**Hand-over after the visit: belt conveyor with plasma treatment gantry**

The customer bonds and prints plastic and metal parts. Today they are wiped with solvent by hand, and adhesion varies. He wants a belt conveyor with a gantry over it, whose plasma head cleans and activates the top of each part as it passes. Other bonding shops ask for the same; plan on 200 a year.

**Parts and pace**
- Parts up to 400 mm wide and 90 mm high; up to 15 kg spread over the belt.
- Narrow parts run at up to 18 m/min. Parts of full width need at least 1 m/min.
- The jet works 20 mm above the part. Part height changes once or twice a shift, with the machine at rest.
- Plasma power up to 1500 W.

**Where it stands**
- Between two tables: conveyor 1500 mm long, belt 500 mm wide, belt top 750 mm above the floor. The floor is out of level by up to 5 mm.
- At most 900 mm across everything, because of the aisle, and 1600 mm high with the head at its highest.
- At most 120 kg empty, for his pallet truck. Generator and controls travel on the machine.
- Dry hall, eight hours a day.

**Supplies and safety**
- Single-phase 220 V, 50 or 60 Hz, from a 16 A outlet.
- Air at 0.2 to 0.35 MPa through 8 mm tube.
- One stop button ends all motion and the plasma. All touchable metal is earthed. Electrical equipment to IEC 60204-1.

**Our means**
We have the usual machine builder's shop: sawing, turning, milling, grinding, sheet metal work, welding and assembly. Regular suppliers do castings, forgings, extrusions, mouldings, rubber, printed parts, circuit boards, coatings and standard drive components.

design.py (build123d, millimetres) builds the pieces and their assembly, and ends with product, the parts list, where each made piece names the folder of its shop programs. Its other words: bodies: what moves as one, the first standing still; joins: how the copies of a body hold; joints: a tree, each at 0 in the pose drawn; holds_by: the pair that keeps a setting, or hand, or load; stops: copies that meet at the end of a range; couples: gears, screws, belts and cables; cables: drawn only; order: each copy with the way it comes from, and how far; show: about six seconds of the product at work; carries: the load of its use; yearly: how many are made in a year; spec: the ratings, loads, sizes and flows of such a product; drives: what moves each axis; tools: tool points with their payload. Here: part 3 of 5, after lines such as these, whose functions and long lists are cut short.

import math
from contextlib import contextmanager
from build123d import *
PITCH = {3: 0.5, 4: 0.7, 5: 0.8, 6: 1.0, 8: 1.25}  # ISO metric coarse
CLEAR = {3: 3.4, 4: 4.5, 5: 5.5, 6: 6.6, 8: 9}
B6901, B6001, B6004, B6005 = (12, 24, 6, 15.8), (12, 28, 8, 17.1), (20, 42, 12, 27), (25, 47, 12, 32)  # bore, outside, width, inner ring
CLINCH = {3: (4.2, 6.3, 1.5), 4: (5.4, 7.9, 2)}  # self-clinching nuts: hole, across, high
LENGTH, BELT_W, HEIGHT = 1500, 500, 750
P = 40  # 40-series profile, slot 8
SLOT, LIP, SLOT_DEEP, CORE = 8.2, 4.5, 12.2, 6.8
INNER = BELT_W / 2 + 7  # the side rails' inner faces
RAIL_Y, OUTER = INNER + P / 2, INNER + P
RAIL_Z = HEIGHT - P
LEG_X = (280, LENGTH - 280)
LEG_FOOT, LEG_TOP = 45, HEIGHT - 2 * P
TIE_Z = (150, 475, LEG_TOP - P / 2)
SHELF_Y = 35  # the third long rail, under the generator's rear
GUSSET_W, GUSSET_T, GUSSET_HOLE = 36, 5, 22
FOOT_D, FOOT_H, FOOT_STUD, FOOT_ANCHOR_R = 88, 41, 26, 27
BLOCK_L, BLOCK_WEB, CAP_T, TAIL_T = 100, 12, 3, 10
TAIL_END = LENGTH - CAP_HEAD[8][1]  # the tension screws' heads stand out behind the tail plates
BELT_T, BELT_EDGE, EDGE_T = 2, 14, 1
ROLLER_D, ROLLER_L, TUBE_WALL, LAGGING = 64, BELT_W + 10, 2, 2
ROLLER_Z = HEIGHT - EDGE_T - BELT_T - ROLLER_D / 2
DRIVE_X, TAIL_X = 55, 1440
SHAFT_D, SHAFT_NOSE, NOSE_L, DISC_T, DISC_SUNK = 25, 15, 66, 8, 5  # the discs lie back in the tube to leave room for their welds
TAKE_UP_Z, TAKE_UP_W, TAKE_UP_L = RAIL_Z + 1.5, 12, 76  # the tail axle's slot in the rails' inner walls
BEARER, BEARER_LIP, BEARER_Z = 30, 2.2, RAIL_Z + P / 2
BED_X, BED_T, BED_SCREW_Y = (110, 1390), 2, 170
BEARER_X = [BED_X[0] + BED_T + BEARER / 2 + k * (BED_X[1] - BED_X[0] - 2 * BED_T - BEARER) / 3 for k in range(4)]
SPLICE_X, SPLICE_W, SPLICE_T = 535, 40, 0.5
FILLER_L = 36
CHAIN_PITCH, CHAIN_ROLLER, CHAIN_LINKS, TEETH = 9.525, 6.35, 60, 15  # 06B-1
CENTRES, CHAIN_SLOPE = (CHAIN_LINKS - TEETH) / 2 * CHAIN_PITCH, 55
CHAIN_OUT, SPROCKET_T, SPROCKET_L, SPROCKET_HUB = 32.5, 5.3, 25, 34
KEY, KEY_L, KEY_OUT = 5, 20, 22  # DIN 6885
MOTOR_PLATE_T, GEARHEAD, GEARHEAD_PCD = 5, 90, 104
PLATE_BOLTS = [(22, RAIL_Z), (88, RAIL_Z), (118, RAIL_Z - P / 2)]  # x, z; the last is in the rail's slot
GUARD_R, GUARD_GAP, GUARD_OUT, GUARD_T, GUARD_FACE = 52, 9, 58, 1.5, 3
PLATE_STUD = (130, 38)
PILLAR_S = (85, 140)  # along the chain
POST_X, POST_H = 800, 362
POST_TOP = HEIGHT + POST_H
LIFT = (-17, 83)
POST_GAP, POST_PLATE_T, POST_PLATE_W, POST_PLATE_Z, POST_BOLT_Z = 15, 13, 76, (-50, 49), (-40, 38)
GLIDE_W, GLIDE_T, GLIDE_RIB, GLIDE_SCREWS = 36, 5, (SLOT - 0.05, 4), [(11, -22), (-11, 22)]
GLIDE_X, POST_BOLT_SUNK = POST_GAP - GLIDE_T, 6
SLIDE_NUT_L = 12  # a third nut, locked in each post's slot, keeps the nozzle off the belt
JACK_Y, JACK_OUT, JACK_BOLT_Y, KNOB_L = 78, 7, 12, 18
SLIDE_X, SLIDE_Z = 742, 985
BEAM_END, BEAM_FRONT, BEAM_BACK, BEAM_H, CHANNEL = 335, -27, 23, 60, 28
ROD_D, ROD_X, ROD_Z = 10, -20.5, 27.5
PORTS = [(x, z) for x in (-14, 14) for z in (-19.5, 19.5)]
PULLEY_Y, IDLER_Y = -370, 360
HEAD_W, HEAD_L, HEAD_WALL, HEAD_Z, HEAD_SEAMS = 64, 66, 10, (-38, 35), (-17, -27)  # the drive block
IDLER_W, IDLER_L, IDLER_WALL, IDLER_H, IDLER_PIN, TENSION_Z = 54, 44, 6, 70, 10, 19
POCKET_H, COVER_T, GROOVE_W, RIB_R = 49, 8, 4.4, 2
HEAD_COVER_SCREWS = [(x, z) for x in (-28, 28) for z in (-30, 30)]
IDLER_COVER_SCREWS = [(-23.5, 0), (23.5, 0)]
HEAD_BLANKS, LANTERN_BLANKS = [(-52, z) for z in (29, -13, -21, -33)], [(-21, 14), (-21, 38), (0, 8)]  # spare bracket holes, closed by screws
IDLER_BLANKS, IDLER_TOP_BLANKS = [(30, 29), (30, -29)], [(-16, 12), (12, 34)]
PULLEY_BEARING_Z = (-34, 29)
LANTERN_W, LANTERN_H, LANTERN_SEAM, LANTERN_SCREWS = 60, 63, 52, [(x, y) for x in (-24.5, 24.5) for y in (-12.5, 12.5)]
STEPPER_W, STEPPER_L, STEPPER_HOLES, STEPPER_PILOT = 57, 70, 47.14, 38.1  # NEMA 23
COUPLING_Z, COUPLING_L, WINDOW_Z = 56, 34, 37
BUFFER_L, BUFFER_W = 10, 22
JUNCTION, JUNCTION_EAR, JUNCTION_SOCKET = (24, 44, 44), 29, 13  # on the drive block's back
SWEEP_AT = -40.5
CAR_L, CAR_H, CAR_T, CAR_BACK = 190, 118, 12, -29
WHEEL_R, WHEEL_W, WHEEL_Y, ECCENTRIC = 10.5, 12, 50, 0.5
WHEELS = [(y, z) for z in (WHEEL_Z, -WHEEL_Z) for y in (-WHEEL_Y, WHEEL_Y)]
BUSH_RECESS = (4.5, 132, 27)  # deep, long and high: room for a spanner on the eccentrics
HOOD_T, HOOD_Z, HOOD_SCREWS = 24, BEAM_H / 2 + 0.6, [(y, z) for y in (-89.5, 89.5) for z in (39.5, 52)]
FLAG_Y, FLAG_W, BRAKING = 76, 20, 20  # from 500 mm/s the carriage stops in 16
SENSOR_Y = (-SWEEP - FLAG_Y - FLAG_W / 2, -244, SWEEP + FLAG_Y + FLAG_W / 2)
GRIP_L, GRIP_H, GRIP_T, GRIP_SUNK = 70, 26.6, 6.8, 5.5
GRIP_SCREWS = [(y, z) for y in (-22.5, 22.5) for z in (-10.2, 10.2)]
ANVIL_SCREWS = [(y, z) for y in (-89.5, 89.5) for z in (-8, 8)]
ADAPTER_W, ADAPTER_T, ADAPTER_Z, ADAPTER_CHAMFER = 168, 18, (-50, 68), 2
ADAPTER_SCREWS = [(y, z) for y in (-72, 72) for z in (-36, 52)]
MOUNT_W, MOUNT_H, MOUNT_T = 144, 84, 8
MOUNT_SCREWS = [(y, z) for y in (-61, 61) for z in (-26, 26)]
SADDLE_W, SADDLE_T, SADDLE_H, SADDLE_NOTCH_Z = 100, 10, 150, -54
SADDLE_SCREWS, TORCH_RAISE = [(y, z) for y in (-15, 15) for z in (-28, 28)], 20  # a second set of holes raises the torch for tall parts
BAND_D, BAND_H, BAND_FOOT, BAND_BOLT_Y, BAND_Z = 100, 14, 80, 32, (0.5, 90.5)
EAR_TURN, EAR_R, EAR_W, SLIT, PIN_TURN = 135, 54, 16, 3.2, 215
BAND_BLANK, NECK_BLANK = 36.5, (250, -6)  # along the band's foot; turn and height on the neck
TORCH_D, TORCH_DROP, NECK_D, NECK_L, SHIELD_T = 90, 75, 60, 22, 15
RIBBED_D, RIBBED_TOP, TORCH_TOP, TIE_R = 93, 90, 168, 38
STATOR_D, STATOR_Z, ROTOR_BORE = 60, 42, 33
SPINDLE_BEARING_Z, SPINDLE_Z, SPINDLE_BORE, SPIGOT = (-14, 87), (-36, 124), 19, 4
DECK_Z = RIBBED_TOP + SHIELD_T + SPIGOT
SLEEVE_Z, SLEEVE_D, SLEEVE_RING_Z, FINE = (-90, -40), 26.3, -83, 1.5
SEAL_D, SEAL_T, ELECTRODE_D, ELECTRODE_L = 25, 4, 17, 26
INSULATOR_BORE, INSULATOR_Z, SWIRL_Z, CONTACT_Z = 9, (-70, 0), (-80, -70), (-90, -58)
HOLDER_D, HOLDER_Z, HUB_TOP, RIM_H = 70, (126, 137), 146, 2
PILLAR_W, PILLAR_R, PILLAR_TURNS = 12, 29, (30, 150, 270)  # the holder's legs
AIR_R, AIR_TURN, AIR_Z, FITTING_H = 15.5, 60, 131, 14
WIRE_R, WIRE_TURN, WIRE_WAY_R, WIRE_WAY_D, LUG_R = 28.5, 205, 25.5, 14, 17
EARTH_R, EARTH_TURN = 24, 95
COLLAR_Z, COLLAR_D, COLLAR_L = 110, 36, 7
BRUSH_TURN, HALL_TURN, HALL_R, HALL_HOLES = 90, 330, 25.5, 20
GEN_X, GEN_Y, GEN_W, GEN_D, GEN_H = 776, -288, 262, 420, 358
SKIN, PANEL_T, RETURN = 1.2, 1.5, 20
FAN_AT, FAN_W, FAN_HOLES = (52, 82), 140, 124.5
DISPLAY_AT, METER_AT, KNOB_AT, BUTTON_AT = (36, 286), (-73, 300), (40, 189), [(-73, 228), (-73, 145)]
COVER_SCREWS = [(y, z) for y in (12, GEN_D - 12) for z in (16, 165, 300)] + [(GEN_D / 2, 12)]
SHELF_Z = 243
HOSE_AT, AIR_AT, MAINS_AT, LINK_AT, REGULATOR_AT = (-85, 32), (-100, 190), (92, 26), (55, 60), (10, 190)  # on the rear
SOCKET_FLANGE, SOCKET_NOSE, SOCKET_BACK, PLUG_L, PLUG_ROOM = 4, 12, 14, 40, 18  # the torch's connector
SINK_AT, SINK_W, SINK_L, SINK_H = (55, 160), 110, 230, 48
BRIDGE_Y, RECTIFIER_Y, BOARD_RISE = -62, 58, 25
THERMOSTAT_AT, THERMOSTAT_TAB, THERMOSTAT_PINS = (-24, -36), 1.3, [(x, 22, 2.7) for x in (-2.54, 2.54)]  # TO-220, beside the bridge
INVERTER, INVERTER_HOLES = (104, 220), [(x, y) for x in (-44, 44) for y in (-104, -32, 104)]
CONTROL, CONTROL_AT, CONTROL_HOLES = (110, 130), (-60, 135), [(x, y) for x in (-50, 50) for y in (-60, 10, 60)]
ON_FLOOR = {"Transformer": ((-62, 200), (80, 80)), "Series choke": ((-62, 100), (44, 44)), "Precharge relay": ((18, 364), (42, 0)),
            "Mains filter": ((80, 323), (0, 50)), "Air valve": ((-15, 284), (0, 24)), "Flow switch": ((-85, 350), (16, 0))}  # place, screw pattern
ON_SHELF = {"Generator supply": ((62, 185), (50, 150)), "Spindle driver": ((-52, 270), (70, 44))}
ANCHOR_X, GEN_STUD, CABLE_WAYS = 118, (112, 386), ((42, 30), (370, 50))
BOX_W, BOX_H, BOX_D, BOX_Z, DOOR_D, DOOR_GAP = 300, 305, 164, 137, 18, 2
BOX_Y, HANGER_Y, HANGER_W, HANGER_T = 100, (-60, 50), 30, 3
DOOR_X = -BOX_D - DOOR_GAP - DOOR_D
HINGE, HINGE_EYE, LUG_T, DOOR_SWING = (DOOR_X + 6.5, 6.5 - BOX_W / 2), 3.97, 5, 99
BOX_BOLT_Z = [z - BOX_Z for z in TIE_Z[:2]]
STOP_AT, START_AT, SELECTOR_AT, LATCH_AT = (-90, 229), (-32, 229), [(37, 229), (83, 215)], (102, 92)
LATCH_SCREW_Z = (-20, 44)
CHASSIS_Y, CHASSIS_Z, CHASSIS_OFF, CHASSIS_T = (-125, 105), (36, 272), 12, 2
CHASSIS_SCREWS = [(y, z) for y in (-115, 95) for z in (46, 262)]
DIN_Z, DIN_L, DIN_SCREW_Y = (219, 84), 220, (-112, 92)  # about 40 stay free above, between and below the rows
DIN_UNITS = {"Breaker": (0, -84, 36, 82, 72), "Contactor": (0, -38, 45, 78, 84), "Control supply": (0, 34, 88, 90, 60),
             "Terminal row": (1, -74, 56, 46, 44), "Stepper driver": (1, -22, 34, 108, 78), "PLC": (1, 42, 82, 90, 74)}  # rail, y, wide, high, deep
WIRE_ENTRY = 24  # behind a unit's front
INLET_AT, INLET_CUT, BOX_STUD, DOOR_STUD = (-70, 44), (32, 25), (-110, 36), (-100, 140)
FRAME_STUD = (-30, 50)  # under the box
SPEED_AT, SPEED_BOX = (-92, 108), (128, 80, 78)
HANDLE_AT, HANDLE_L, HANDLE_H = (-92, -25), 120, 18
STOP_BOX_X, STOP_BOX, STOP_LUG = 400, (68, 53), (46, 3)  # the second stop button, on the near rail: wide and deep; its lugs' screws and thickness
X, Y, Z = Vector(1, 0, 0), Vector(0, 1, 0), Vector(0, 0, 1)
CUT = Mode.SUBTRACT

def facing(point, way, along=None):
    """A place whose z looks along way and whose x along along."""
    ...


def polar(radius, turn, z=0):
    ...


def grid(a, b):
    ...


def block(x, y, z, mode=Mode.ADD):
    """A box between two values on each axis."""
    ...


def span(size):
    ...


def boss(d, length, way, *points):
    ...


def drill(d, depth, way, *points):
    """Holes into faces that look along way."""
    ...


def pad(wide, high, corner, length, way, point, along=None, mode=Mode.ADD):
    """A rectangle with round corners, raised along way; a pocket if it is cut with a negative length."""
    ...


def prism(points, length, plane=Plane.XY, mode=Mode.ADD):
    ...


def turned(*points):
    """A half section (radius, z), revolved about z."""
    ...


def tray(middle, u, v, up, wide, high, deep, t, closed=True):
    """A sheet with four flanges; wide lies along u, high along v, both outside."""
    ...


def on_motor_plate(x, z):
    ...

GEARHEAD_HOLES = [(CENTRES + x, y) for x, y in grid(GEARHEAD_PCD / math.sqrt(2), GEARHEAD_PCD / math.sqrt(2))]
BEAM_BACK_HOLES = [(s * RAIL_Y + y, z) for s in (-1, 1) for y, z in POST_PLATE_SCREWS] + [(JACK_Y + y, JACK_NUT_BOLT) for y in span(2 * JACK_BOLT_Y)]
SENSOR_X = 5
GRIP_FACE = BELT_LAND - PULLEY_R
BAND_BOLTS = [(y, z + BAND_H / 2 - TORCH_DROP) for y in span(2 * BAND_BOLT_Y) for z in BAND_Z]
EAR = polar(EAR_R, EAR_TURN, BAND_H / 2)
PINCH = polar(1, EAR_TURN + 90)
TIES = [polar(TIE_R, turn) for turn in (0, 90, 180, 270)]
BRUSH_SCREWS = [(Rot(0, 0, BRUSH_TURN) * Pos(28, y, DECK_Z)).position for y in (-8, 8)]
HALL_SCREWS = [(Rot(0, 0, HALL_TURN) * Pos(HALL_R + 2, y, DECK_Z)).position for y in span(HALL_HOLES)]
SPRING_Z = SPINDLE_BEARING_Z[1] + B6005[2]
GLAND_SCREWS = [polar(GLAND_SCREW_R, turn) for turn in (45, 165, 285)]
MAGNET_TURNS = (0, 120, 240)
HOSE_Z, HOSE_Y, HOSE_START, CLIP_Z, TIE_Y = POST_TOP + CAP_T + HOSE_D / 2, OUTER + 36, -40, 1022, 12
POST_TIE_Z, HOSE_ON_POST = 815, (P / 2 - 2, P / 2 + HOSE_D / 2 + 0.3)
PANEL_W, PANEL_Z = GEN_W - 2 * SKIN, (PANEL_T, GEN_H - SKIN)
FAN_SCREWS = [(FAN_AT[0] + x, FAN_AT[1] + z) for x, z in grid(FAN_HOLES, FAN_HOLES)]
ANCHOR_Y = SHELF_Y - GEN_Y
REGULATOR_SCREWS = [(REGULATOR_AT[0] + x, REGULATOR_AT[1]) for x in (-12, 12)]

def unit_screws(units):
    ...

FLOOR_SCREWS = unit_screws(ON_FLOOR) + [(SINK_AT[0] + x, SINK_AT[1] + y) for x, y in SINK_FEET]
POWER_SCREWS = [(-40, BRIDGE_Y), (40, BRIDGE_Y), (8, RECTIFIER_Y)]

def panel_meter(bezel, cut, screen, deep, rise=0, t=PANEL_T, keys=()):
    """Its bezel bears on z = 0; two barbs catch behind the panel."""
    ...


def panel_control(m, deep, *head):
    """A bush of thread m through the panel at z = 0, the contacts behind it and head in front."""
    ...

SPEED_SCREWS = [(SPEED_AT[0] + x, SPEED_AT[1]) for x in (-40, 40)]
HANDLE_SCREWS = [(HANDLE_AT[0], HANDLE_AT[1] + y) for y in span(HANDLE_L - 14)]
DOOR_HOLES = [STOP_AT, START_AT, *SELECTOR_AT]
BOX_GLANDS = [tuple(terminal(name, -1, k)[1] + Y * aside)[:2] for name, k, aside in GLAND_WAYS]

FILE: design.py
def make_control_box():
    with BuildPart() as box:
        tray((0, 0, BOX_H / 2), Y, Z, -X, BOX_W, BOX_H, BOX_D, SKIN)
        drill(CLEAR[6], SKIN, X, *[(0, y, BOX_BOLT_Z[0]) for y in HANGER_Y])
        drill(7.1, SKIN, X, *[(0, y, z) for y, z in CHASSIS_SCREWS])
        drill(16.3, SKIN, -Z, *[(x, y, 0) for x, y in BOX_GLANDS])
        drill(CLEAR[4], SKIN, Z, *[(x, y, BOX_H) for x, y in SPEED_SCREWS + HANDLE_SCREWS])
        pad(INLET_CUT[0] + 0.5, INLET_CUT[1] + 0.5, 0, -SKIN, Y, (INLET_AT[0], BOX_W / 2, INLET_AT[1]), X, CUT)
    return box.part


def make_hanger():
    with BuildPart() as strap:
        pad(HANGER_W, BOX_BOLT_Z[1] - BOX_BOLT_Z[0] + 20, 4, HANGER_T, X, (0, 0, sum(BOX_BOLT_Z) / 2))
        drill(CLEAR[6], HANGER_T, -X, *[(0, 0, z) for z in BOX_BOLT_Z])
    return strap.part


def make_mains_inlet():
    """IEC 60320 C20."""
    with BuildPart() as inlet:
        add(panel_meter((38, 31), INLET_CUT, (26, 19), 28, t=SKIN))
        pad(26, 19, 3, -20, Z, (0, 0, 5), X, CUT)
        for x, y in ((-6.5, -4), (6.5, -4), (0, 4)):
            block((x - 2.5, x + 2.5), (y - 1, y + 1), (-15, 0))
    return inlet.part

def make_earth_stud():
    with BuildPart() as stud:
        turned((0, 0), (3.5, 0), (3.5, 1), (2, 1), (2, 9), (0, 9))
    return stud.part


def make_door():
    """Its face lies on x = 0."""
    with BuildPart() as door:
        tray((0, 0, BOX_H / 2 - 0.5), Y, Z, X, BOX_W, BOX_H + 1, DOOR_D, SKIN)
        drill(22.4, SKIN, -X, *[(0, y, z) for y, z in DOOR_HOLES])
        drill(19.3, SKIN, -X, (0, *LATCH_AT))
        drill(CLEAR[4], SKIN, -X, *[(0, LATCH_AT[0], LATCH_AT[1] + z) for z in LATCH_SCREW_Z])
        for way, z in ((Z, BOX_H), (-Z, -1)):
            drill(4.2, SKIN, way, (HINGE[0] - DOOR_X, HINGE[1], z))
    return door.part


def make_hinge_lug():
    """About its pin; the crook lets the door's edge swing in."""
    with BuildPart() as lug:
        with BuildSketch():
            Polygon((-4, 0), (4, 0), (4, 14), (36, 14), (36, 24), (-4, 24), align=None)
            Circle(4)
            Circle(HINGE_EYE / 2, mode=CUT)
        extrude(amount=LUG_T)
    return lug.part


TONGUE_X, TONGUE_T, TONGUE_EDGE, TONGUE_RAMP = 28, 3, 0.5, 30
TONGUE_FLANK = [(LATCH_AT[0] + 8 - BOX_W / 2, -7), (10, -12)]


def make_latch_keeper():
    """x from the door's face, y = 0 on the box's wall; its finger stops the door and its notch takes the tongue."""
    with BuildPart() as keeper:
        prism([(SKIN, -15), (TONGUE_X - 0.3, -15), (TONGUE_X - 0.3, -5), (TONGUE_X + 5, -5), (TONGUE_X + 5, -15), (TONGUE_X + 13, -15), (TONGUE_X + 13, 0), (21, 0), (21, -11), (SKIN, -11)], LUG_T)
    return keeper.part


def make_latch_plate():
    """It bears on z = 0; y is up, and the lock lies on the origin."""
    with BuildPart() as plate:
        pad(38, 88, 8, 7, Z, (0, 14, 0), X)
        pad(26, 76, 6, -2.5, Z, (0, 14, 7), X, CUT)
        pad(16, 36, 7, 6, Z, (0, 31, 4), X)
        boss(19, 34, Z, (0, 0, 8 - 34))
        drill(12.1, 34, Z, (0, 0, 8))
        drill(4, 4.3, -Z, *[(0, z, 0) for z in LATCH_SCREW_Z])
    return plate.part


def make_latch_barrel():
    """With its key, and the spare one on a ring."""
    with BuildPart() as barrel:
        boss(12, TONGUE_X + 8, Z, (0, 0, -TONGUE_X))
        block(span(8), span(8), (-TONGUE_X - 2.8, -TONGUE_X))
        drill(4, 10, -Z, (0, 0, -TONGUE_X - 2.8))
        boss(17, 1.5, Z, (0, 0, 8))
        pad(22, 20, 7, 2, X, (-1, 0, 22), Y)
        block(span(2), span(8), (9, 13))
        with Locations(facing((0, -9, 26), Z)):
            Torus(8, 0.8)
        pad(20, 18, 6, 2, X, (-1, -25, 26), Z)
        block(span(2), (-58, -33), (22, 30))
    return barrel.part


def make_latch_tongue():
    """The ramps on its flanks draw the door in from 2.5 ajar."""
    tip, heel = (Vector(*p, TONGUE_EDGE - TONGUE_X - TONGUE_T) for p in TONGUE_FLANK)
    run, rise = (heel - tip).normalized(), TONGUE_T - TONGUE_EDGE
    with BuildPart() as tongue:
        with BuildSketch(Plane.XY.offset(-TONGUE_X - TONGUE_T)):
            Polygon(*TONGUE_FLANK, *[(x, -y) for x, y in TONGUE_FLANK[::-1]], align=None)
            Rectangle(8.2, 8.2, mode=CUT)
        extrude(amount=TONGUE_T)
        ramp = [(0, 0), (rise / math.tan(math.radians(TONGUE_RAMP)), rise), (0, rise)]
        prism(ramp, (heel - tip).length + 4, Plane(origin=tip - run * 2, x_dir=Z.cross(run), z_dir=run), CUT)
        mirror(about=Plane.XZ, mode=Mode.INTERSECT)
    return tongue.part


def make_stop_button():
    with BuildPart() as button:
        panel_control(22, 40, (14.5, 0), (14.5, 4), (13.5, 4), (13.5, 9), (12, 13), (8, 16), (0, 17.5))
    return button.part


def make_stop_box():
    """Its back lies on z = 0, y is up; the cable leaves below."""
    (wide, deep), (reach, t) = STOP_BOX, STOP_LUG
    with BuildPart() as box:
        pad(2 * reach + 14, 16, 3, t, Z, (0, 0, 0), X)
        pad(wide, wide, 4, deep, Z, (0, 0, 0), X)
        boss(14, 12, -Y, (0, -wide / 2, 30))
        drill(CLEAR[6], t, -Z, (-reach, 0, 0), (reach, 0, 0))
    return box.part


def make_stop_head():
    front = STOP_BOX[1]
    with BuildPart() as head:
        turned((0, front), (14, front), (14, front + 8), (20, front + 10), (20, front + 16), (14, front + 22), (0, front + 24))
    return head.part


def make_start_button():
    with BuildPart() as button:
        panel_control(22, 40, (13, 0), (13, 7), (11.5, 9), (9, 9), (9, 7), (0, 7))
    return button.part


def make_selector():
    with BuildPart() as switch:
        panel_control(22, 40, (13.5, 0), (13.5, 7), (11, 9), (0, 9))
        pad(6, 26, 2, 11, Z, (0, 2, 9), X)
    return switch.part


def make_mounting_plate():
    with BuildPart() as plate:
        block((-CHASSIS_T, 0), CHASSIS_Y, CHASSIS_Z)
        drill(CLEAR[4], CHASSIS_T, X, *[(0, y, z) for y, z in CHASSIS_SCREWS])
        drill(CLINCH[4][0], CHASSIS_T, X, *[(0, y, z) for y in DIN_SCREW_Y for z in DIN_Z])
    return plate.part


def make_din_rail():
    """Top hat 35 x 7.5, EN 60715; along x, on z = 0."""
    half = [(13.5, 0), (13.5, 6.5), (17.5, 6.5), (17.5, 7.5), (12.5, 7.5), (12.5, 1)]
    with BuildPart() as rail:
        prism(half + [(-y, z) for y, z in half[::-1]], DIN_L, Plane.YZ.offset(-DIN_L / 2))
        drill(CLEAR[4], 1, -Z, *[(x, 0, 0) for x in span(DIN_SCREW_Y[1] - DIN_SCREW_Y[0])])
    return rail.part


def make_din_unit(name):
    """Its foot hooks round a top-hat rail; wires enter its top and its underside, and their screws lie in the shoulders."""
    _, _, wide, high, deep = DIN_UNITS[name]
    with BuildPart() as unit:
        block(span(wide), span(high), (4, deep - 14))
        block(span(wide), span(high - 28), (deep - 14, deep))
        block(span(wide), span(35), (6.5, 7.5), CUT)
        block(span(wide), span(32), (4, 6.5), CUT)
        count = wide // 9
        ways = [(k - (count - 1) / 2) * 9 for k in range(count)]
        for s in (-1, 1):
            drill(5, 4, Z, *[(x, s * (high / 2 - 7), deep - 14) for x in ways])
            drill(4, 2, Y * s, *[(x, s * high / 2, deep - WIRE_ENTRY) for x in ways])
    return unit.part


def make_speed_controller():
    """In its steel case; the front looks toward -x."""
    deep, wide, high = SPEED_BOX
    with BuildPart() as case:
        pad(wide, high, 2, deep, X, (-deep / 2, 0, high / 2))
        pad(wide + 2, high + 2, 0, 1, X, (18 - deep / 2, 0, high / 2), mode=CUT)  # the lid's seam
        pad(wide - 2, high - 2, 0, 1, X, (18 - deep / 2, 0, high / 2))
        drill(4, 8, -Z, (-40, 0, 0), (40, 0, 0))
    return case.part


def make_speed_panel():
    with BuildPart() as panel:
        pad(50, 58, 3, 4, Z, (0, 0, 0), X)
        boss(20, 12, Z, (0, 8, 4))
        block(span(20), (-24, -12), (4, 8))
    return panel.part


def make_handle():
    """A strap along y, on z = 0."""
    t, foot = 2, 18
    half = [(HANDLE_L / 2, t / 2), (HANDLE_L / 2 - foot, t / 2), (HANDLE_L / 2 - foot - HANDLE_H / 2, HANDLE_H)]
    with BuildPart() as handle:
        with BuildSketch(Plane.YZ):
            with BuildLine():
                FilletPolyline(*half, *[(-y, z) for y, z in half[::-1]], radius=1.5 * t)
            trace(line_width=t)
        extrude(amount=12, both=True)
        drill(CLEAR[4], t, -Z, *[(0, y, 0) for y in span(HANDLE_L - 14)])
    return handle.part


# ================================================================ putting it together
PLACES, BODIES, JOINS, STEPS, MOVING = {}, {"frame": []}, [], [[]], ["frame"]


def place(piece, at, body=None):
    """One more copy of a piece; gives its name."""
    PLACES.setdefault(piece, []).append(at if isinstance(at, Location) else Location(at))
    name = f"{piece}-{len(PLACES[piece])}"
    BODIES.setdefault(body or MOVING[-1], []).append(name)
    return name


def step(names, way=None, travel=60, **how):
    STEPS[-1].append({"put": names, **({"from": way, "travel": travel} if way else {}), **how})


def fit(piece, at, way=None, travel=60, body=None, **how):
    """Places a copy, which comes from way."""
    name = place(piece, at, body)
    step([name], way, travel, **how)
    return name


def join(a, b, kind):
    JOINS.append([a, b, kind])


@contextmanager
def group(name, way=None, travel=60, body=None, **how):
    """What is built aside and then put in as one."""
    STEPS.append([])
    MOVING.append(body or MOVING[-1])
    yield
    MOVING.pop()
    steps = STEPS.pop()
    STEPS[-1].append({"group": name, "steps": steps})
    step(["@" + name], way, travel, **how)


def axis_of(at):
    return Plane(at).z_dir


def fasten(piece, base, way, *points, body=None, travel=None, aside=None):
    """Screws or nuts that bear on points of base and come from way."""
    places = [base * facing(p, way) for p in points]
    names = [place(piece, at, body) for at in places]
    way, travel = axis_of(places[0]), travel or 4 + int(piece.rpartition("x")[2] if "screw" in piece else 8)
    step(names, path=[way * travel, aside]) if aside else step(names, way, travel)
    return names


def slot_nut(point, way, along):
    """It drops into a slot that looks along way, and turns a quarter."""
    return fit("Hammer nut", facing(Vector(point) - way * LIP, way, along), way, 16, turn={"at": point, "axis": way, "angle": 90})


def corner(point, a, b, piece="Gusset"):
    """A gusset whose legs lie along a and b."""
    point = Vector(point)
    for along, way in ((a, b), (b, a)):
        slot_nut(point + along * GUSSET_HOLE, way, along)
    fit(piece, facing(point, b, a), (a + b).normalized(), 30)
    for along, way in ((a, b), (b, a)):
        fasten("Cap screw M6x16", WORLD, way, point + along * GUSSET_HOLE + way * GUSSET_T, travel=55)


def bearing(name, at, way, shaft=None, housing=None, inner=None, outer=None, travel=40):
    rings = place(name + " inner ring", at, inner), place(name + " outer ring", at, outer)
    step(list(rings), way, travel)
    for one, other in zip(rings, (shaft, housing)):
        if other:
            join(one, other, "press")
    return rings


def through_panel(piece, nut, base, way, point, t, along=None, aside=None):
    """A control or gland from outside, and its nut from inside."""
    at = base * facing(point, way, along)
    fit(piece, at, axis_of(at), 50)
    fasten(nut, at, -Z, (0, 0, -t), travel=45, aside=aside)


def clinch(piece, sheet, base, way, *points):
    for name in fasten(piece, base, way, *points, travel=16):
        join(name, sheet, "press")


def cover_nuts(sheet, places):
    for s in SIDES:
        clinch("Clinch nut M3", sheet, GEN, X * -s, *[(s * (PANEL_W / 2 - PANEL_T), y, z) for y, z in places])


def earth(base, way, point, sheet):
    at = base * facing(point, way)
    join(fit("Earth stud", at, axis_of(at), 20), sheet, "weld")
    fasten("Nut M4", at, Z, (0, 0, 1))


WORLD, SIDES = Location(), (-1, 1)
DRIVE = facing((DRIVE_X, -OUTER, ROLLER_Z), -Y, X.rotate(Axis.Y, CHAIN_SLOPE))
SLIDE = Pos(SLIDE_X, 0, SLIDE_Z)
CAR = SLIDE * Pos(0, SWEEP_AT, 0)
MOUNT_X = CAR_BACK - CAR_T - ADAPTER_T
TORCH = CAR * Pos(MOUNT_X - MOUNT_T - SADDLE_T - BAND_D / 2 - 1, 0, -TORCH_DROP)
GEN = Pos(GEN_X, GEN_Y, TIE_Z[0] + P / 2)
EARTH_LUG = TORCH * Rot(0, 0, EARTH_TURN) * Pos(EARTH_R, 0, HOLDER_Z[1]) * Rot(0, 0, 110)
BOX = Pos(LEG_X[0] - P / 2 - HANGER_T, BOX_Y, BOX_Z)
POST_FACE = POST_X - P / 2
FRAME_EARTH = Vector(LEG_X[0], BOX_Y + FRAME_STUD[1], TIE_Z[0] - P / 2)
JACK_AT = Vector(POST_FACE - JACK_OUT, JACK_Y, POST_TOP - P / 2)
SECOND_STOP = facing((STOP_BOX_X, -OUTER, BEARER_Z), -Y, X)


def on(base, *point):
    return (base * Pos(*point)).position


def build_stand():
    for x in LEG_X:
        for s in SIDES:
            at = Pos(x, s * RAIL_Y, 0)
            with group(f"leg {x} {s}", Z, 100):
                fit("Leg", at * Pos(0, 0, LEG_FOOT))
                with group(f"foot {x} {s}", -Z, 40):
                    step([place("Foot pad", at), place("Foot stud", at)])
                    fit("Thin nut M8", at * Pos(0, 0, FOOT_H), Z, 40)
            if s < 0:
                for z in TIE_Z:
                    fit("Cross tie", facing((x, -INNER, z), Y), Y)
        for s in SIDES:
            for z, b in [(TIE_Z[0], 1), (TIE_Z[1], -1), (TIE_Z[2], -1)] + [(TIE_Z[1], 1)] * (x == LEG_X[1]):
                corner((x, s * INNER, z + b * P / 2), Y * -s, Z * b, "Black gusset" if (x, z) == (LEG_X[1], TIE_Z[0]) else "Gusset")
    for y in (-RAIL_Y, SHELF_Y, RAIL_Y):
        fit("Long rail", facing((LEG_X[0] + P / 2, y, TIE_Z[0]), X), Z)
    for x, t in zip(LEG_X, (1, -1)):
        corner((x + t * P / 2, SHELF_Y + P / 2, TIE_Z[0]), X * t, Y)
        for s in SIDES:
            for b in SIDES:
                corner((x + t * P / 2, s * RAIL_Y, TIE_Z[0] + b * P / 2), X * t, Z * b)


def build_generator():
    anchors = [on(GEN, x, ANCHOR_Y, 0) for x in span(2 * ANCHOR_X)]
    for p in anchors:
        slot_nut(p, Z, X)
    with group("generator", Z, 400):
        base = fit("Generator base", GEN)
        cover_nuts(base, COVER_SCREWS[6:])
        earth(GEN, Z, (*GEN_STUD, PANEL_T), base)
        with group("front", Z):
            front = fit("Generator front", GEN)
            cover_nuts(front, COVER_SCREWS[:3])
        posts = [(CONTROL_AT[0] + x, CONTROL_AT[1] + y, SHELF_Z - SKIN) for x, y in CONTROL_HOLES]
        with group("shelf", Y):
            shelf = fit("Generator shelf", GEN * Pos(0, 0, SHELF_Z))
            clinch("Clinch standoff M3", shelf, GEN, Z, *posts)
        with group("rear", Y):
            rear = fit("Generator rear", GEN * Pos(0, GEN_D, 0))
            cover_nuts(rear, COVER_SCREWS[3:6])
        for a in (base, shelf):
            for b in (front, rear):
                join(a, b, "weld")  # spot welds
        fit("Control board", GEN * Pos(*CONTROL_AT, SHELF_Z - SKIN + 10), Z, 120)
        fasten("Cap screw M3x6", GEN, Z, *[Vector(p) + Z * 11.6 for p in posts])
        for name, (at, _) in ON_SHELF.items():
            fit(name, GEN * Pos(*at, SHELF_Z), Z, 120)
        fasten("Button screw M4x8", GEN, -Z, *[(x, y, SHELF_Z - SKIN) for x, y in unit_screws(ON_SHELF)], travel=30, aside=X * 260)
        for name, (x, z) in (("Display", DISPLAY_AT), ("Pressure meter", METER_AT)):
            at = GEN * facing((x, 0, z), -Y, X)
            parts = [place(name, at), place(name + " screen", at * Pos(0, 4 * (name != "Display"), 0))]
            step(parts, -Y)
            join(parts[0], front, "snap")
        for x, z in BUTTON_AT:
            through_panel("Metal button", "Panel nut M19", GEN, -Y, (x, 0, z), PANEL_T)
        through_panel("Power knob", "Panel nut M10", GEN, -Y, (KNOB_AT[0], 0, KNOB_AT[1]), PANEL_T)
        fit("Fan", GEN * facing((FAN_AT[0], PANEL_T, FAN_AT[1]), -Y, X), path=[Y * 60, Z * 20, X * 200])
        fasten("Button screw M4x12", GEN, -Y, *[(x, 0, z) for x, z in FAN_SCREWS])
        through_panel("Torch socket", "Panel nut M32", GEN, Y, (HOSE_AT[0], GEN_D, HOSE_AT[1]), PANEL_T, aside=Vector(-200, 0, 90))
        for x, z in (MAINS_AT, LINK_AT, AIR_AT):
            through_panel("Cable gland", "Panel nut M16", GEN, Y, (x, GEN_D, z), PANEL_T, aside=Vector(math.copysign(200, x), 0, SHELF_Z / 2 - z))
        fit("Filter regulator", GEN * facing((REGULATOR_AT[0], GEN_D, REGULATOR_AT[1]), Y, -X), Y)
        fasten("Button screw M4x8", GEN, -Y, *[(x, GEN_D - PANEL_T, z) for x, z in REGULATOR_SCREWS], travel=40, aside=X * 200)
        sink = GEN * Pos(*SINK_AT, PANEL_T + SINK_H)
        with group("inverter", path=[[0, 0, 25], [160, 0, 0]]):
            fit("Heat sink", sink * facing((0, 0, -SINK_H), -Y, X))
            fit("IGBT bridge", sink * Pos(0, BRIDGE_Y, 0), Z)
            fit("Rectifier", sink * Pos(*POWER_SCREWS[2], 0), Z)
            fasten("Cap screw M4x12", sink, Z, *[(x, y, 4) for x, y in POWER_SCREWS])
            fit("Thermostat", sink * Pos(*THERMOSTAT_AT, 0), Z)
            fasten("Cap screw M3x8", sink, Z, (*THERMOSTAT_AT, THERMOSTAT_TAB))
            fasten("Spacer M3", sink, Z, *[(x, y, 0) for x, y in INVERTER_HOLES])
            fit("Inverter board", sink * Pos(0, 0, BOARD_RISE), Z)
            fasten("Cap screw M3x6", sink, Z, *[(x, y, BOARD_RISE + 1.6) for x, y in INVERTER_HOLES])
        for name, (at, _) in ON_FLOOR.items():
            fit(name, GEN * Pos(*at, PANEL_T), path=[[0, 0, 25], [math.copysign(200, at[0]), 0, 0]])
        fasten("Button screw M4x8", GEN, -Z, *[(x, y, 0) for x, y in FLOOR_SCREWS])
    fasten("Button screw M6x12", WORLD, Z, *[p + Z * PANEL_T for p in anchors])
    fit("Generator side", GEN * Pos(GEN_W / 2 - SKIN, 0, 0), X)
    fit("Generator cover", GEN, Z, 380)
    for s in SIDES:
        fasten("Button screw M3x6", GEN, X * s, *[(s * GEN_W / 2, y, z) for y, z in COVER_SCREWS])


def build_control_box():
    for y in HANGER_Y:
        for z in BOX_BOLT_Z:
            slot_nut(on(BOX, HANGER_T, y, z), -X, Y)
    with group("control box", -X, 100):
        box = fit("Control box", BOX)
        for y in HANGER_Y:
            join(fit("Hanger", BOX * Pos(0, y, 0), X), box, "weld")
        lugs = [fit("Hinge lug", BOX * Pos(*HINGE, z), -X) for z in (SKIN, BOX_H - SKIN - LUG_T)]
        for name in lugs + [fit("Latch keeper", BOX * Pos(DOOR_X, BOX_W / 2 - SKIN, LATCH_AT[1] - LUG_T / 2), -X)]:
            join(name, box, "weld")
        clinch("Clinch standoff M4", box, BOX, -X, *[(0, y, z) for y, z in CHASSIS_SCREWS])
        earth(BOX, Z, (*BOX_STUD, SKIN), box)
        earth(BOX, -Z, (*FRAME_STUD, 0), box)
        join(fit("Mains inlet", BOX * facing((INLET_AT[0], BOX_W / 2, INLET_AT[1]), Y, X), Y), box, "snap")
        for x, y in BOX_GLANDS:
            through_panel("Cable gland", "Panel nut M16", BOX, -Z, (x, y, 0), SKIN, aside=X * -200)
        top = BOX * Pos(*SPEED_AT, BOX_H)
        step([place("Speed controller", top), place("Speed panel", top * facing((-SPEED_BOX[0] / 2, 0, SPEED_BOX[2] / 2), -X, -Y))], Z)
        fasten("Button screw M4x8", BOX, -Z, *[(x, y, BOX_H - SKIN) for x, y in SPEED_SCREWS])
        fit("Handle", BOX * Pos(*HANDLE_AT, BOX_H), Z)
        fasten("Button screw M4x8", BOX, Z, *[(x, y, BOX_H + 2) for x, y in HANDLE_SCREWS])
        fasten("Nut M4", BOX, -Z, *[(x, y, BOX_H - SKIN) for x, y in HANDLE_SCREWS])
        face = -CHASSIS_OFF - CHASSIS_T
        with group("switchgear", -X, 200):
            plate = fit("Mounting plate", BOX * Pos(-CHASSIS_OFF, 0, 0))
            clinch("Clinch nut M4", plate, BOX, X, *[(-CHASSIS_OFF, y, z) for y in DIN_SCREW_Y for z in DIN_Z])
            rails = [fit("DIN rail", BOX * facing((face, sum(DIN_SCREW_Y) / 2, z), -X, Y), -X) for z in DIN_Z]
            fasten("Button screw M4x6", BOX, -X, *[(face - 1, y, z) for y in DIN_SCREW_Y for z in DIN_Z])
            for name, (k, y, *_) in DIN_UNITS.items():
                join(fit(name, BOX * facing((face, y, DIN_Z[k]), -X, Y), Y, 240), rails[k], "clamp")
        fasten("Button screw M4x8", BOX, -X, *[(face, y, z) for y, z in CHASSIS_SCREWS])
    fasten("Button screw M6x12", BOX, -X, *[(x, y, z) for y in HANGER_Y for x, z in zip((-SKIN, 0), BOX_BOLT_Z)])
    slot_nut(FRAME_EARTH, -Z, Y)
    fit("Earth lug", facing(FRAME_EARTH, -Z, -X), -Z, 20)
    fasten("Button screw M6x12", WORLD, -Z, FRAME_EARTH - Z)
    door, latch = BOX * Pos(DOOR_X, 0, 0), BOX * facing((DOOR_X, *LATCH_AT), -X, -Y)
    with group("door", body="door", path=[[0, -9, 0], [-80, 0, 0]]):
        earth(door, X, (SKIN, *DOOR_STUD), fit("Door", door))
        for name, at in zip(("Stop button", "Start button", "Selector", "Selector"), DOOR_HOLES):
            through_panel(name, "Panel nut M22", door, -X, (0, *at), SKIN, -Y)
        step([place("Latch plate", latch), place("Latch barrel", latch, "latch")], -X)
        fit("Latch tongue", latch, X, 20, "latch")
        fasten("Washer M4", latch, -Z, (0, 0, -TONGUE_X - TONGUE_T), body="latch")
        fasten("Button screw M4x8", latch, -Z, (0, 0, -TONGUE_X - TONGUE_T - 0.8), body="latch")
        fasten("Button screw M4x5", door, X, *[(SKIN, LATCH_AT[0], LATCH_AT[1] + z) for z in LATCH_SCREW_Z])
    for lug, z, way in zip(lugs, (SKIN + LUG_T - 8, BOX_H - SKIN - LUG_T), (-Z, Z)):
        join(fit("Hinge pin", BOX * Pos(*HINGE, z), way, 12), lug, "press")


def build_conveyor():
    for name, s in (("Near rail", -1), ("Far rail", 1)):
        fit(name, facing((BLOCK_L, s * RAIL_Y, RAIL_Z), X, Y), Z)
        for x, t in ((LEG_X[0], 1), (LEG_X[1], -1), (LEG_X[1], 1)):
            corner((x + t * P / 2, s * RAIL_Y, LEG_TOP), X * t, -Z)
    for k, x in enumerate(BEARER_X):
        with group(f"bearer {k + 1}", X, LENGTH - x + 20):
            fit("Bearer", facing((x, -INNER, BEARER_Z), Y))
            t = {0: -1, 3: 1}.get(k)
            for s in SIDES:
                if t:
                    fit("Bearer nut", facing((x + t * (BEARER / 2 - BEARER_LIP), s * BED_SCREW_Y, BEARER_Z), X * t, Y), Y * s, 100)
                fasten("Button screw M8x20", WORLD, Y * s, (x, s * (INNER + LIP), BEARER_Z))
    fit("Bed", (sum(BED_X) / 2, 0, ROLLER_Z + ROLLER_D / 2), Z)
    for x, t in zip(BED_X, SIDES):
        fasten("Button screw M6x10", WORLD, X * t, *[(x, y, BEARER_Z) for y in span(2 * BED_SCREW_Y)])
    roller = DRIVE * Pos(0, 0, -OUTER)
    with group("drive end", -X, 120):
        shaft = fit("Drive shaft", roller * Rot(0, 0, 90), body="drive roller")
        tube = fit("Drive tube", roller * Pos(0, 0, -ROLLER_L / 2), Y, 600, "drive roller")
        for s in SIDES:
            disc = fit("Roller disc", facing((DRIVE_X, s * (ROLLER_L / 2 - DISC_SUNK - DISC_T), ROLLER_Z), Y * s), Y * s, 100, "drive roller")
            join(disc, shaft, "weld")
            join(disc, tube, "weld")
        join(fit("Lagging", roller * Pos(0, 0, -ROLLER_L / 2), Y, 600, "drive roller"), tube, "glue")
        for name, s in (("Near bearing block", -1), ("Far bearing block", 1)):
            rings = bearing("Roller bearing", facing((DRIVE_X, s * INNER, ROLLER_Z), Y * s), Y * s, shaft, None, "drive roller", travel=90)
            join(fit(name, (0, s * RAIL_Y, RAIL_Z), Y * s, 100), rings[1], "press")
    fasten("Cap screw M8x25", WORLD, -X, *[(BLOCK_L - BLOCK_WEB, s * RAIL_Y, RAIL_Z + z) for s in SIDES for z in span(P)], travel=120)
    for name, s in (("Near bearing block-1", -1), ("Far bearing block-1", 1)):
        join(fit("End cap", facing((CAP_T, s * RAIL_Y, RAIL_Z), -X, -Y), -X, 20), name, "press")
    with group("tail roller", X, 100):
        tube = fit("Tail tube", facing((TAIL_X, ROLLER_L / 2, ROLLER_Z), -Y), body="tail roller")
        hubs = [fit("Tail hub", facing((TAIL_X, s * ROLLER_L / 2, ROLLER_Z), Y * s), Y * s, 40, "tail roller") for s in SIDES]
        fit("Tail axle", facing((TAIL_X, 0, ROLLER_Z), -Y, X), Y, 600)
        for hub, s in zip(hubs, SIDES):
            join(hub, tube, "glue")  # bonded, since a weld would pull the bearing's seat
            at = facing((TAIL_X, s * (ROLLER_L / 2 - 3), ROLLER_Z), Y * s)
            bearing("Roller bearing", at * Pos(0, 0, -B6004[2]), Y * s, None, hub, None, "tail roller", 60)
            join(fit("Circlip 20", at, Y * s, 50), "Tail axle-1", "snap")
    for name, s in (("Near rail-1", -1), ("Far rail-1", 1)):
        for z in span(P):
            join(fit("Slot filler", facing((TAIL_END - TAIL_T - FILLER_L / 2, s * OUTER, RAIL_Z + z), Y * s, X), Y * s, 15), name, "snap")
        fit("Tail plate", facing((TAIL_END - TAIL_T, s * RAIL_Y, RAIL_Z), X, Y), X)
        fasten("Button screw M8x25", WORLD, X, *[(TAIL_END, s * RAIL_Y, RAIL_Z + z) for z in span(P)])
        fasten("Cap screw M8x80", WORLD, X, (TAIL_END, s * RAIL_Y, TAKE_UP_Z))  # it draws the axle against the belt's pull, and sets the tracking
    belt = fit("Conveyor belt", (DRIVE_X, 0, ROLLER_Z), in_place="threaded")  # and heat-spliced
    join(fit("Splice strip", (SPLICE_X, 0, HEIGHT - EDGE_T), Z), belt, "sew")
    for x in span(2 * STOP_LUG[0]):
        slot_nut(on(SECOND_STOP, x, 0, 0), -Y, X)
    step([place("Stop box", SECOND_STOP), place("Stop head", SECOND_STOP)], -Y)
    fasten("Button screw M6x12", SECOND_STOP, Z, *[(x, 0, STOP_LUG[1]) for x in span(2 * STOP_LUG[0])])
    for z in (550, 320):
        join(fit("Cable clip", facing((LEG_X[0] + P / 2, -RAIL_Y, z), X, Z), X, 15), "Leg-1", "snap")


def build_chain_drive():
    motor = DRIVE * Pos(CENTRES, 0, 0)
    rotor = motor * Rot(0, 0, 90 - 180 / TEETH)
    slot_nut((PLATE_BOLTS[2][0], -OUTER, PLATE_BOLTS[2][1]), -Y, X)
    earth(DRIVE, -Z, (*PLATE_STUD, 0), fit("Motor plate", DRIVE, -Y))
    fasten("Cap screw M6x16", DRIVE, Z, *[(*on_motor_plate(*p), MOTOR_PLATE_T) for p in PLATE_BOLTS])
    step([place("Gearmotor", motor), place("Gearmotor shaft", rotor, "gearmotor shaft")], Y)
    fasten("Button screw M6x16", DRIVE, Z, *[(x, y, MOTOR_PLATE_T) for x, y in GEARHEAD_HOLES])
    for at, body in ((DRIVE * Rot(0, 0, 90), "drive roller"), (rotor, "gearmotor shaft")):
        fit("Key", at * Pos(0, 0, KEY_OUT), Plane(at).x_dir, 10, body)
        fit("Sprocket", at * Pos(0, 0, CHAIN_OUT), -Y, 40, body)
        fasten("Set screw M6x8", at, X, (SHAFT_NOSE / 2 + 2 + 8, 0, KEY_OUT), body=body)
    fit("Chain", DRIVE * Pos(0, 0, CHAIN_OUT), in_place="opened")
    with group("guard", -Y):
        face = fit("Guard face", DRIVE * Pos(CENTRES / 2, 0, GUARD_OUT - GUARD_FACE))
        for s in PILLAR_S:
            join(fit("Guard pillar", DRIVE * Pos(s, 0, MOTOR_PLATE_T), Y), face, "weld")
        join(fit("Guard band", DRIVE * Pos(CENTRES / 2, 0, GUARD_GAP), Y), face, "weld")
    fasten("Button screw M6x16", DRIVE, -Z, *[(s, 0, 0) for s in PILLAR_S])


def build_portal():
    for s in SIDES:
        fit("Post", (POST_X, s * RAIL_Y, HEIGHT), Z)
        for t in SIDES:
            corner((POST_X + t * P / 2, s * RAIL_Y, HEIGHT), X * t, Z, "Black gusset" if t < 0 else "Gusset")
    fit("Cross tie", facing((POST_X, -INNER, POST_TOP - P / 2), Y), Z)
    for k, s in enumerate(SIDES):
        corner((POST_X, s * INNER, POST_TOP - P), Y * -s, -Z)
        stop = Vector(POST_FACE + LIP, s * RAIL_Y, SLIDE_Z + POST_BOLT_Z[0] + LIFT[0] - SLIDE_NUT_L)
        fit("Slide nut", facing(stop, -X, Z), Z, 220)
        fasten("Set screw M6x10", WORLD, -X, stop + X * (SLOT_DEEP - LIP - 10))
        for z in POST_BOLT_Z:
            fit("Slide nut", facing((POST_FACE + LIP, s * RAIL_Y, SLIDE_Z + z), -X, Z), Z, 200, "slide")
        join(fit("Post cap", (POST_X, s * RAIL_Y, POST_TOP), Z, 20), f"Post-{k + 1}", "press")
    slot_nut((POST_X, OUTER, CLIP_Z - 21), Y, Z)
    fit("Hose clip", (POST_X, OUTER, CLIP_Z), Y)
    fasten("Cap screw M6x16", WORLD, Y, (POST_X, OUTER + GUSSET_T, CLIP_Z - 21))


def track_roller(k, way):
    y, z = WHEELS[k]
    bearing("Track roller", CAR * facing((ROD_X, y, z), X), way, outer=f"track roller {k + 1}")


def build_carriage():
    """It is hooked over the upper rod; the lower rollers are then fitted and set, and their hood goes on last."""
    front, head = CAR_BACK - CAR_T, ROD_X + WHEEL_W / 2
    fit("Belt anvil", CAR * Pos(CAR_BACK, 0, 0), -X)
    fasten("Cap screw M3x16", CAR, -X, *[(CAR_BACK + GRIP_SUNK, y, z) for y, z in GRIP_SCREWS])
    with group("carriage", path=[[0, 0, 4], [-60, 0, 0]]):
        fit("Carriage plate", CAR * Pos(CAR_BACK, 0, 0))
        for k, (y, z) in enumerate(WHEELS[:2]):
            fit("Roller spacer", CAR * facing((CAR_BACK, y, z), X), X, 20)
            track_roller(k, X)
            fasten("Cap screw M6x25", CAR, X, (head, y, z))  # with thread lock, like every set screw on a shaft
        fit("Wheel hood", CAR * Pos(CAR_BACK, 0, 0), X)
        fasten("Cap screw M4x20", CAR, -X, *[(front, y, z) for y, z in HOOD_SCREWS])
        for s in SIDES:
            fit("Sensor flag", CAR * Pos(CAR_BACK + HOOD_T / 2, s * FLAG_Y, CAR_H / 2), Z)
        fasten("Button screw M3x6", CAR, Z, *[(CAR_BACK + HOOD_T / 2, s * FLAG_Y + y, CAR_H / 2 + 1.5) for s in SIDES for y in (-5, 5)])
    for k, (y, z) in enumerate(WHEELS[2:], 2):
        fit("Eccentric bush", CAR * facing((CAR_BACK - BUSH_RECESS[0], y + ECCENTRIC, z), X, Y), X, 20)
        track_roller(k, -Z)
        fasten("Cap screw M6x35", CAR, X, (head, y, z))
        fasten("Washer M6", CAR, -X, (front, y, z))
        fasten("Nut M6", CAR, -X, (front - 1.6, y, z))  # tightened when the eccentric has taken up the play
    fit("Wheel hood", CAR * Rot(180, 0, 0) * Pos(CAR_BACK, 0, 0), -Z)
    fasten("Cap screw M4x20", CAR, -X, *[(front, y, -z) for y, z in HOOD_SCREWS], *[(front, y, z) for y, z in ANVIL_SCREWS])

def build_slide():
    beam = fit("Beam", SLIDE * facing((0, 0, 0), -Y, X))
    rods = [fit("Guide rod", SLIDE * facing((ROD_X, -BEAM_END, s * ROD_Z), Y), Y, 700) for s in SIDES]
    for name, s in zip(rods, SIDES):
        join(name, beam, "crimp")  # the groove's lips are rolled onto the rod
        for end in SIDES:
            join(fit("Buffer", SLIDE * facing((ROD_X, end * (BEAM_END - BUFFER_L / 2), s * ROD_Z), Y * -s, X), Y * end, 20), name, "glue")
    head = fit("Drive block", SLIDE * Pos(0, -BEAM_END, 0), -Y)
    fasten("Cap screw M5x20", SLIDE, -Y, *[(x, -BEAM_END - HEAD_WALL, z) for x, z in PORTS], travel=90)
    fit("Idler block", SLIDE * Pos(0, BEAM_END, 0), Y)
    fasten("Cap screw M5x16", SLIDE, Y, *[(x, BEAM_END + IDLER_WALL, z) for x, z in PORTS], travel=60)
    axis = SLIDE * Pos(0, PULLEY_Y, 0)
    shaft, pulley, idler = axis * Rot(0, 0, 180), axis * Rot(0, 0, -90), SLIDE * Pos(0, IDLER_Y, 0)
    lower = bearing("Lower pulley bearing", axis * Pos(0, 0, PULLEY_BEARING_Z[0]), Z, None, head, "pulley", travel=90)
    fit("Slide pulley", pulley, -Y, 60, "pulley")
    step([place("Idler wheel", idler * Rot(0, 0, 180), "idler"), place("Idler sleeve", idler)], Y)
    fit("Belt grip", CAR * Pos(GRIP_FACE, 0, 0), -X, body="carriage")
    fit("Slide belt", axis * Rot(0, 0, 90), in_place="threaded")
    MOVING.append("carriage")
    build_carriage()
    MOVING.pop()
    fit("Idler pin", idler, Z, 80)
    upper = bearing("Upper pulley bearing", axis * Pos(0, 0, PULLEY_BEARING_Z[1]), Z, None, head, "pulley")
    for rings in (lower, upper):
        join(rings[0], "Pulley shaft-1", "glue")  # retaining compound
    fit("Pulley shaft", shaft, Z, 90, "pulley")
    join(fit("Circlip 12", axis * Pos(0, 0, PULLEY_BEARING_Z[0] - 1), -Z, 12, "pulley"), "Pulley shaft-1", "snap")
    fasten("Set screw M4x6", pulley, X, (11.5, 0, 15), body="pulley", travel=40)
    top = HEAD_Z[1] + LANTERN_H
    fit("Coupling housing", axis * Pos(0, 0, HEAD_Z[1]), Z)
    fasten("Cap screw M4x25", axis, Z, *[(x, y, HEAD_Z[1] + 20) for x, y in LANTERN_SCREWS], travel=80)
    fit("Coupling", shaft * Pos(0, 0, COUPLING_Z), Z, 60, "pulley")
    step([place("Stepper motor", axis * Pos(0, 0, top)), place("Stepper shaft", shaft * Pos(0, 0, top), "pulley")], Z, 40)
    fasten("Cap screw M4x12", axis, Z, *[(x, y, top + 5) for x, y in grid(STEPPER_HOLES, STEPPER_HOLES)], travel=80)
    fasten("Set screw M4x8", shaft, X, (12.5, 0, COUPLING_Z + 7), (11.5, 0, COUPLING_Z + COUPLING_L - 7), body="pulley", travel=30)
    fasten("Button screw M3x6", SLIDE, -X, *[(-HEAD_W / 2, y - BEAM_END, z) for y, z in HEAD_BLANKS], *[(-LANTERN_W / 2, PULLEY_Y + y, HEAD_Z[1] + z) for y, z in LANTERN_BLANKS],
           *[(-IDLER_W / 2, BEAM_END + y, z) for y, z in IDLER_BLANKS])
    fasten("Button screw M3x6", SLIDE, Z, *[(x, BEAM_END + y, IDLER_H / 2) for x, y in IDLER_TOP_BLANKS])
    fit("Junction box", axis * Pos(HEAD_W / 2, 0, 0), X)
    fasten("Button screw M4x8", axis, X, *[(HEAD_W / 2 + 2, 0, z) for z in span(2 * JUNCTION_EAR)])
    cover = SLIDE * facing((0, -BEAM_END - HEAD_L, 0), -Y, X)
    fit("Drive cover", cover, -Y)
    fasten("Cap screw M3x10", cover, Z, *[(x, z, COVER_T - 4) for x, z in HEAD_COVER_SCREWS])
    cover = SLIDE * facing((0, BEAM_END + IDLER_L, 0), Y, -X)
    fit("Idler cover", cover, Y)
    fasten("Button screw M3x14", cover, Z, *[(x, z, COVER_T) for x, z in IDLER_COVER_SCREWS])
    fasten("Cap screw M4x30", cover, Z, *[(0, z, COVER_T - 4) for z in span(2 * TENSION_Z)])
    for y in SENSOR_Y:
        fit("Limit sensor", SLIDE * Pos(SENSOR_X, y, BEAM_H / 2), Z)
    fasten("Cap screw M3x16", SLIDE, Z, *[(SENSOR_X, y + dy, BEAM_H / 2 + 12) for y in SENSOR_Y for dy in (-5, 5)])
    for s in SIDES:
        at = SLIDE * Pos(BEAM_BACK, s * RAIL_Y, 0)
        fit("Post plate", at, X)
        fit("Glide", at * Pos(GLIDE_X, 0, 0), X)
        fasten("Button screw M3x8", at, X, *[(GLIDE_X + GLIDE_T / 2, y, z) for y, z in GLIDE_SCREWS])
    fit("Height nut", SLIDE * Pos(BEAM_BACK, JACK_Y, 0), X)
    fasten("Cap screw M5x12", SLIDE, X, *[(BEAM_BACK + 6, y, z) for y, z in BEAM_BACK_HOLES], travel=25)


def build_torch():
    def up(z):
        return TORCH * Pos(0, 0, z)
    housing = fit("Torch housing", TORCH)
    stator = [place(name, up(STATOR_Z) * Rot(0, 0, WIRE_TURN - 190)) for name in ("Stator", "Stator windings", "Stator leads")]
    step(stator, Z)
    join(stator[0], housing, "glue")
    with group("spindle", -Z, 130):
        spindle = fit("Spindle", TORCH, body="spindle")
        join(fit("Rotor", up(STATOR_Z), Z, 100, "spindle"), spindle, "glue")
        rings = bearing("Spindle bearing", up(SPINDLE_BEARING_Z[0]), -Z, spindle, None, "spindle")
    join(fit("Lower shield", TORCH, -Z, 70), rings[1], "press")
    fasten("Cap screw M4x20", TORCH, -Z, *[p + Z * 5 for p in TIES])
    bearing("Spindle bearing", up(SPINDLE_BEARING_Z[1]), Z, spindle, None, "spindle", travel=50)
    fit("Wave spring", up(SPRING_Z), Z, 40)
    fit("Upper shield", TORCH, Z)
    with group("collar", Z, 30, "spindle"):
        collar = fit("Magnet collar", up(COLLAR_Z))
        for turn in MAGNET_TURNS:
            join(fit("Magnet", TORCH * facing(polar(COLLAR_D / 2 - 2.5, turn, COLLAR_Z + COLLAR_L / 2), polar(1, turn)), polar(1, turn), 8), collar, "glue")
    fasten("Set screw M3x6", TORCH, polar(1, 60), polar(12.48 + 6, 60, COLLAR_Z + COLLAR_L / 2), body="spindle")
    at = up(DECK_Z) * Rot(0, 0, BRUSH_TURN)
    step([place("Brush holder", at), place("Earthing brush", at)], path=[Z * (RIM_H + 0.5), polar(40, BRUSH_TURN)])
    fasten("Cap screw M3x6", TORCH, Z, *[p + Z * 2 for p in BRUSH_SCREWS])
    fasten("Board spacer", TORCH, Z, *HALL_SCREWS)
    fit("Speed board", up(DECK_Z + 2) * Rot(0, 0, HALL_TURN) * Pos(HALL_R, 0, 0), Z)
    fasten("Cap screw M3x8", TORCH, Z, *[p + Z * 3.6 for p in HALL_SCREWS])
    with group("lance", Z, 230):
        holder = fit("Lance holder", TORCH)
        lance = fit("Lance", TORCH, -Z, 40)
        join(lance, holder, "press")
        plug, = fasten("Set screw M4x5", TORCH, polar(1, AIR_TURN), polar(HOLDER_D / 2 - 0.5, AIR_TURN, AIR_Z))
        join(plug, holder, "glue")  # thread sealant
        fit("Air fitting", TORCH * Pos(polar(AIR_R, AIR_TURN, HOLDER_Z[1])), Z, 20)
        for turn in (WIRE_TURN, HALL_TURN):
            join(fit("Lead bush", TORCH * Pos(polar(WIRE_WAY_R, turn, HOLDER_Z[1])), Z, 20), holder, "press")
        fit("Screen gland", up(HUB_TOP), Z, 20)
        insulator = fit("Insulator", up(INSULATOR_Z[0]), -Z, 60)
        lead = fit("High-voltage lead", TORCH, Z, 240)
        head = fit("Lance head", TORCH, -Z, 30)
        join(lead, head, "solder")
        for other in (lance, head):
            join(insulator, other, "glue")  # cemented, so that the head stands while the electrode is changed
    fasten("Cap screw M4x30", TORCH, Z, *[polar(PILLAR_R, turn, HOLDER_Z[1] - 5) for turn in PILLAR_TURNS])
    fit("Ring lug", EARTH_LUG, Z, 20)
    fasten("Button screw M4x8", EARTH_LUG, Z, (0, 0, 1))
    with group("barrel", -Z, 110, "spindle"):
        barrel = fit("Barrel", TORCH)
        join(fit("Rotary seal", up(SLEEVE_Z[1] - SEAL_T), -Z, 90), barrel, "press")
        fit("Sleeve ring", up(SLEEVE_RING_Z), -Z, 40)
    join(barrel, spindle, "glue")  # thread lock at the thread's mouth; the rest of it carries the arc's return
    join(fit("Swirl ring", up(SWIRL_Z[0]), -Z, 60), head, "glue")  # cemented
    fit("Electrode", up(SWIRL_Z[0]), -Z, 50)
    fit("Ceramic sleeve", up(SLEEVE_Z[0]), -Z, 90, "spindle")
    fit("Nozzle", TORCH, -Z, 40, "spindle")
    fit("Torch cap", TORCH, Z, 80)  # the leads are connected by now; cap, socket and conduit slide over them, and their plug goes on last
    fasten("Cap screw M4x90", TORCH, Z, *[p + Z * (TORCH_TOP - 4) for p in TIES])
    socket = fit("Hose socket", up(TORCH_TOP), Z, 20)
    fasten("Button screw M3x10", TORCH, Z, *[p + Z * (TORCH_TOP + 3) for p in GLAND_SCREWS])
    fasten("Button screw M3x3", TORCH, polar(1, NECK_BLANK[0]), polar(NECK_D / 2, *NECK_BLANK))
    for z, way, shield in zip(BAND_Z, (-Z, Z), ("Lower shield-1", "Upper shield-1")):
        join(fit("Clamp band", up(z), way, 180), shield, "clamp")
        fasten("Cap screw M4x16", up(z), PINCH, EAR + PINCH * (EAR_W / 2))
        fasten("Button screw M4x10", up(z), polar(1, PIN_TURN), polar(BAND_D / 2, PIN_TURN, BAND_H / 2))
    fasten("Button screw M3x6", up(BAND_Z[0]), -Y, (BAND_BLANK, -BAND_FOOT / 2, BAND_H / 2))
    join(fit("Hose stub", TORCH, Z, 30), socket, "snap")
    fit("Clamp plate", CAR * Pos(MOUNT_X - MOUNT_T, 0, 0), X)
    fasten("Cap screw M5x12", CAR, X, *[(MOUNT_X - MOUNT_T - 5.5, y, z) for y, z in BAND_BOLTS], travel=25)
    fit("Mount plate", CAR * Pos(MOUNT_X, 0, 0), X)
    fasten("Cap screw M5x12", CAR, X, *[(MOUNT_X - 5.2, y, z) for y, z in SADDLE_SCREWS], travel=25)


def build_gantry():
    bolts = [Vector(POST_FACE, s * RAIL_Y, SLIDE_Z + z) for s in SIDES for z in POST_BOLT_Z]
    MOVING.append("slide")
    with group("slide", -X, 100):
        build_slide()
    fasten("Cap screw M6x20", WORLD, -X, *[p - X * (POST_GAP - POST_BOLT_SUNK) for p in bolts], travel=90)
    MOVING.pop()
    for y in span(2 * JACK_BOLT_Y):
        slot_nut((POST_FACE, JACK_Y + y, JACK_AT.Z), -X, Y)
    with group("height screw", Z, 170):
        fit("Height block", (POST_FACE, JACK_Y, JACK_AT.Z))
        screw, = fasten("Cap screw M6x150", WORLD, Z, JACK_AT + Z * 10, body="height screw")
        join(fit("Height knob", JACK_AT - Z * (10.1 + KNOB_L), -Z, 150, "height screw"), screw, "glue")  # set with 0.1 of end play, and held by thread lock
    fasten("Cap screw M6x16", WORLD, -X, *[(POST_FACE - GUSSET_T, JACK_Y + y, JACK_AT.Z) for y in span(2 * JACK_BOLT_Y)], travel=30)
    MOVING.append("carriage")
    fit("Adapter", CAR * Pos(CAR_BACK - CAR_T, 0, 0), -X)
    fasten("Cap screw M6x20", CAR, -X, *[(MOUNT_X + 8, y, z) for y, z in ADAPTER_SCREWS], travel=35)
    with group("torch", -X):
        build_torch()
    fasten("Cap screw M6x20", CAR, -X, *[(MOUNT_X - MOUNT_T, y, z) for y, z in MOUNT_SCREWS])
    MOVING.pop()
    plug = GEN * facing((HOSE_AT[0], GEN_D + SOCKET_FLANGE, HOSE_AT[1]), Y)
    fit("Torch plug", plug, Y, 30)
    gland = fit("Conduit gland", plug * Pos(0, 0, PLUG_L), Y, 20)
    hose = fit("Hose run", WORLD, in_place="threaded")
    join(hose, gland, "clamp")
    join(fit("Hose tie", facing((POST_X, TIE_Y, POST_TOP - P / 2), -Y, X), in_place="tied"), hose, "tie")
    join(fit("Post tie", (POST_X, RAIL_Y, POST_TIE_Z), in_place="tied"), hose, "tie")
    join(fit("Cable clip", facing((POST_FACE, 194, POST_TOP - P / 2), -X, Y), -X, 15), "Cross tie-7", "snap")
    for bar, x, z, along in (("Post-1", POST_X, 845, Z), ("Near rail-1", 663, RAIL_Z - P / 2, X), ("Leg-1", LEG_X[0], 614, Z), ("Leg-1", LEG_X[0], 335, Z)):
        join(fit("Cable clip", facing((x, -OUTER, z), -Y, along), -Y, 15), bar, "snap")


build_stand()
build_generator()
build_control_box()
build_conveyor()
build_chain_drive()
build_portal()
build_gantry()


def copies(piece, shape):
    return [at * shape for at in PLACES[piece]]


# ================================================================ the product
def made(material, finish, *names, **more):
    return {name: {"folder": name.lower().replace(" ", "_").replace("-", "_"), "material": material, "finish": finish, **more} for name in names}


def bought(what, material, finish, grams=None, **more):
    return {"bought": what, "material": material, "finish": finish, **({"grams": grams} if grams else {}), **more}


def thread(d, start, end, male=False, pitch=None):
    return {"male": male, "d": d, "pitch": pitch or PITCH[d], "from": start, "to": end}


def tapped(m, depth, way, *points):
    return [thread(m, p, Vector(p) - way * depth) for p in points]


def feet(name):
    return tapped(4, 8, -Z, *[(x, y, 0) for x, y in grid(*{**ON_FLOOR, **ON_SHELF}[name][1])])


def bush(m, length=12):
    return [thread(m, (0, 0, 0), (0, 0, -length), True, 1.5 if m in (16, 32) else 1)]
